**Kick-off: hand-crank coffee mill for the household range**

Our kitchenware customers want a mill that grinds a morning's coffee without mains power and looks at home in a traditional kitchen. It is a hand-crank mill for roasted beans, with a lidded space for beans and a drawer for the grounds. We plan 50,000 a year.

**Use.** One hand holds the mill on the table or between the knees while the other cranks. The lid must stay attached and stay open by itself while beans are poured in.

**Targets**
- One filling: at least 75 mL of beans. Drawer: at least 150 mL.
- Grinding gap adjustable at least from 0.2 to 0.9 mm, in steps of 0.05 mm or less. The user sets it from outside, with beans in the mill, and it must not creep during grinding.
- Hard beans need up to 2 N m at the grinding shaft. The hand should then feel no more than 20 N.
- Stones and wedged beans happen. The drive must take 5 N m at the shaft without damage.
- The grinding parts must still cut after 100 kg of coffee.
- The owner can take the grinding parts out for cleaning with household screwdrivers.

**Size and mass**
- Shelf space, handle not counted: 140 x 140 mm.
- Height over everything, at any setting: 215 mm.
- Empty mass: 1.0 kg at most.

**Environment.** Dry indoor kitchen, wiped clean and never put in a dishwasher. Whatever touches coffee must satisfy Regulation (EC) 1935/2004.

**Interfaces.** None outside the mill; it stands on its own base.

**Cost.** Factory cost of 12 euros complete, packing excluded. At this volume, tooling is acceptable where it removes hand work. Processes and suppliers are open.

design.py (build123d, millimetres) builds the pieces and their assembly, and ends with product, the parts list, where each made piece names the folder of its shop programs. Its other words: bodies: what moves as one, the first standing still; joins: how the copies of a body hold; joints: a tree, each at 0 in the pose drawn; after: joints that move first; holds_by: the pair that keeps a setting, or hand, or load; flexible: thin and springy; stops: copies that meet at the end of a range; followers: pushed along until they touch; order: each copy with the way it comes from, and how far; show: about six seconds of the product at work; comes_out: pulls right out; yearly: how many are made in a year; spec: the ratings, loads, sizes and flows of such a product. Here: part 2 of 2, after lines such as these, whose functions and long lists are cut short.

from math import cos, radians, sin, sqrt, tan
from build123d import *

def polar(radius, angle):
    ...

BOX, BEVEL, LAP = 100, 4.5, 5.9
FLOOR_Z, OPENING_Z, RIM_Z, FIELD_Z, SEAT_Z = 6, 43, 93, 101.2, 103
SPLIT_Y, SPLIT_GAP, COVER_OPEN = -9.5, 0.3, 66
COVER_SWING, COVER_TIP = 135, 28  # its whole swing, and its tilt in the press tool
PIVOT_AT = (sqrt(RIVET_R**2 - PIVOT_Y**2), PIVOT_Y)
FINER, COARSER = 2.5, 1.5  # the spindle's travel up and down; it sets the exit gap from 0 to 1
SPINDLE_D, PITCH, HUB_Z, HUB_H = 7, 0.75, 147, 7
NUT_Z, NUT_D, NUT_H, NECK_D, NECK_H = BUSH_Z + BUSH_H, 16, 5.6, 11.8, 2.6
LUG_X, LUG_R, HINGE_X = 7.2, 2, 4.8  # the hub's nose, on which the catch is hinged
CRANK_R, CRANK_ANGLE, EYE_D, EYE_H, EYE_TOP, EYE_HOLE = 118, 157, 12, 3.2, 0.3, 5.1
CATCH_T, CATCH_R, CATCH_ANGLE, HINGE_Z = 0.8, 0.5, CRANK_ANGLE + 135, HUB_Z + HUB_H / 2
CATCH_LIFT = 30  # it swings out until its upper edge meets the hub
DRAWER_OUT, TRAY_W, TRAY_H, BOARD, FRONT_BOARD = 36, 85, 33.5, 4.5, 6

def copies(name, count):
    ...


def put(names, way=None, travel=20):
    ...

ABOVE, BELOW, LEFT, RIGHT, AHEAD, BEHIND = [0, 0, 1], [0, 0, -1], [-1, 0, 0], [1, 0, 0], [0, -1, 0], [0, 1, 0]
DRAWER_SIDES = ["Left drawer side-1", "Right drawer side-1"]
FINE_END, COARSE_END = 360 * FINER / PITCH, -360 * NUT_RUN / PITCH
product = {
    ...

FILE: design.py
    "joints": [
        {"name": "crank", "type": "turn-slide", "on": "frame", "moves": "spindle", "at": [0, 0, NUT_Z], "axis": ABOVE, "range": [-COARSER, FINER]},
        {"name": "setting", "type": "screw", "on": "spindle", "moves": "nut", "at": [0, 0, NUT_Z], "axis": BELOW, "pitch": PITCH,
         "range": [COARSE_END, FINE_END], "after": {"catch": CATCH_LIFT}, "holds_by": ["Catch-1", "Adjusting nut-1"]},
        {"name": "catch", "type": "hinge", "on": "spindle", "moves": "catch", "at": [*polar(HINGE_X, CATCH_ANGLE), HINGE_Z], "axis": [*polar(1, CATCH_ANGLE - 90), 0],
         "range": [0, CATCH_LIFT], "holds_by": ["Catch-1", "Crank-1"]},  # the rivet draws the ears onto the hub, so it stays down, or up while the grind is set
        {"name": "knob", "type": "hinge", "on": "spindle", "moves": "knob", "at": [*polar(CRANK_R, CRANK_ANGLE), HUB_Z + EYE_TOP], "axis": ABOVE},
        {"name": "cover", "type": "hinge", "on": "frame", "moves": "cover", "at": [*PIVOT_AT, SEAT_Z], "axis": ABOVE,
         "range": [-COVER_OPEN, COVER_SWING - COVER_OPEN], "holds_by": ["Wave washer-1", "Cover-1"]},
        {"name": "drawer", "type": "slide", "on": "frame", "moves": "drawer", "at": [0, -BOX / 2, FLOOR_Z], "axis": AHEAD, "range": [-DRAWER_OUT, BOX - DRAWER_OUT], "comes_out": True},
    ],
    "followers": [{"joint": "crank.slide", "between": ["Adjusting nut-1", "Thrust bush-1"], "toward": -1}],  # weight and beans keep the nut on the bush
    "stops": [
        {"joint": "crank.slide", "at": FINER, "between": ["Cone burr-1", "Ring burr-1"]},
        {"joint": "crank.slide", "at": -COARSER, "between": ["Cone burr-1", "Strap-1"]},
        {"joint": "catch", "at": 0, "between": ["Catch-1", "Adjusting nut-1"]},
        {"joint": "catch", "at": CATCH_LIFT, "between": ["Catch-1", "Crank-1"]},
        {"joint": "setting", "at": COARSE_END, "between": ["Adjusting nut-1", "Crank-1"]},
        {"joint": "cover", "at": -COVER_OPEN, "between": ["Cover-1", "Dome-1"]},
        {"joint": "cover", "at": COVER_SWING - COVER_OPEN, "between": ["Cover-1", "Dome-1"]},
        {"joint": "drawer", "at": -DRAWER_OUT, "between": ["Drawer back-1", "Back panel-1"]},
    ],
    "order": [
        put("Side panel-1"), put("Runner-1", RIGHT), put("Bridge-1", RIGHT),
        {"group": "right", "steps": [put("Side panel-2"), put("Runner-2", LEFT)]},
        put("@right", RIGHT, 30), put("Back panel-1", BEHIND, 30), put("Front panel-1", AHEAD, 30),
        {"group": "top", "steps": [put("Top plate-1"), put("Hopper-1", BELOW)]},
        put("@top", ABOVE, 35),
        {"group": "dome", "steps": [put("Dome-1"), put("Collar-1", ABOVE)]},
        put("@dome", ABOVE), put(copies("Dome rivet", 3), ABOVE), put("Keeper-1", ABOVE), put("Keeper rivet-1", ABOVE),
        {"group": "cover", "steps": [put("Cover-1"), put("Thumb tab-1", ABOVE)]},
        put("@cover", ABOVE, 30), put("Wave washer-1", ABOVE), put("Pivot rivet-1", ABOVE),
        {"group": "rotor", "steps": [put("Spindle-1"), put("Cone burr-1", BELOW, 35), put("Cross pin-1", [*polar(1, CATCH_ANGLE), 0])]},
        {"group": "works", "steps": [put("Strap-1"), put("@rotor", ABOVE, 35), put("Ring burr-1", ABOVE, 110)]},
        put("@works", BELOW, 165), put(copies("Strap screw", 2), BELOW, 75),  # tightened with the cone drawn into the ring, which centres it
        put("Thrust bush-1", ABOVE, 35), put("Adjusting nut-1", ABOVE, 30),
        {"group": "handle", "steps": [
            put("Crank-1"), put("Catch-1", [*polar(1, CATCH_ANGLE), 0]), put("Catch rivet-1", [*polar(1, CATCH_ANGLE + 90), 0]),
            put("Knob-1", ABOVE), put("Knob pin-1", ABOVE, 55)]},
        put("@handle", ABOVE, 30), put("Cap nut-1", ABOVE), put("Base-1", BELOW), put(copies("Base screw", 4), BELOW),
        {"group": "drawer", "steps": [
            put("Drawer floor-1"), put(DRAWER_SIDES, ABOVE), put("Drawer back-1", BEHIND), put("Drawer front-1", AHEAD), put("Drawer face-1", AHEAD),
            put("Nail-1", LEFT), put("Nail-2", RIGHT), put("Drawer pull-1", AHEAD), put("Pull washer-1", BEHIND, 10)]},
        put("@drawer", AHEAD, 80),
    ],
    "show": [
        {"move": {"drawer": -DRAWER_OUT, "cover": -COVER_OPEN, "catch": CATCH_LIFT}, "seconds": 1.1},
        {"move": {"setting": 360}, "seconds": 0.8},
        {"move": {"catch": 0}, "seconds": 0.2},
        {"move": {"crank.turn": -1080, "knob": 1080}, "seconds": 3.2, "steady": True},
        {"move": {"drawer": 10}, "seconds": 1},
    ],
}
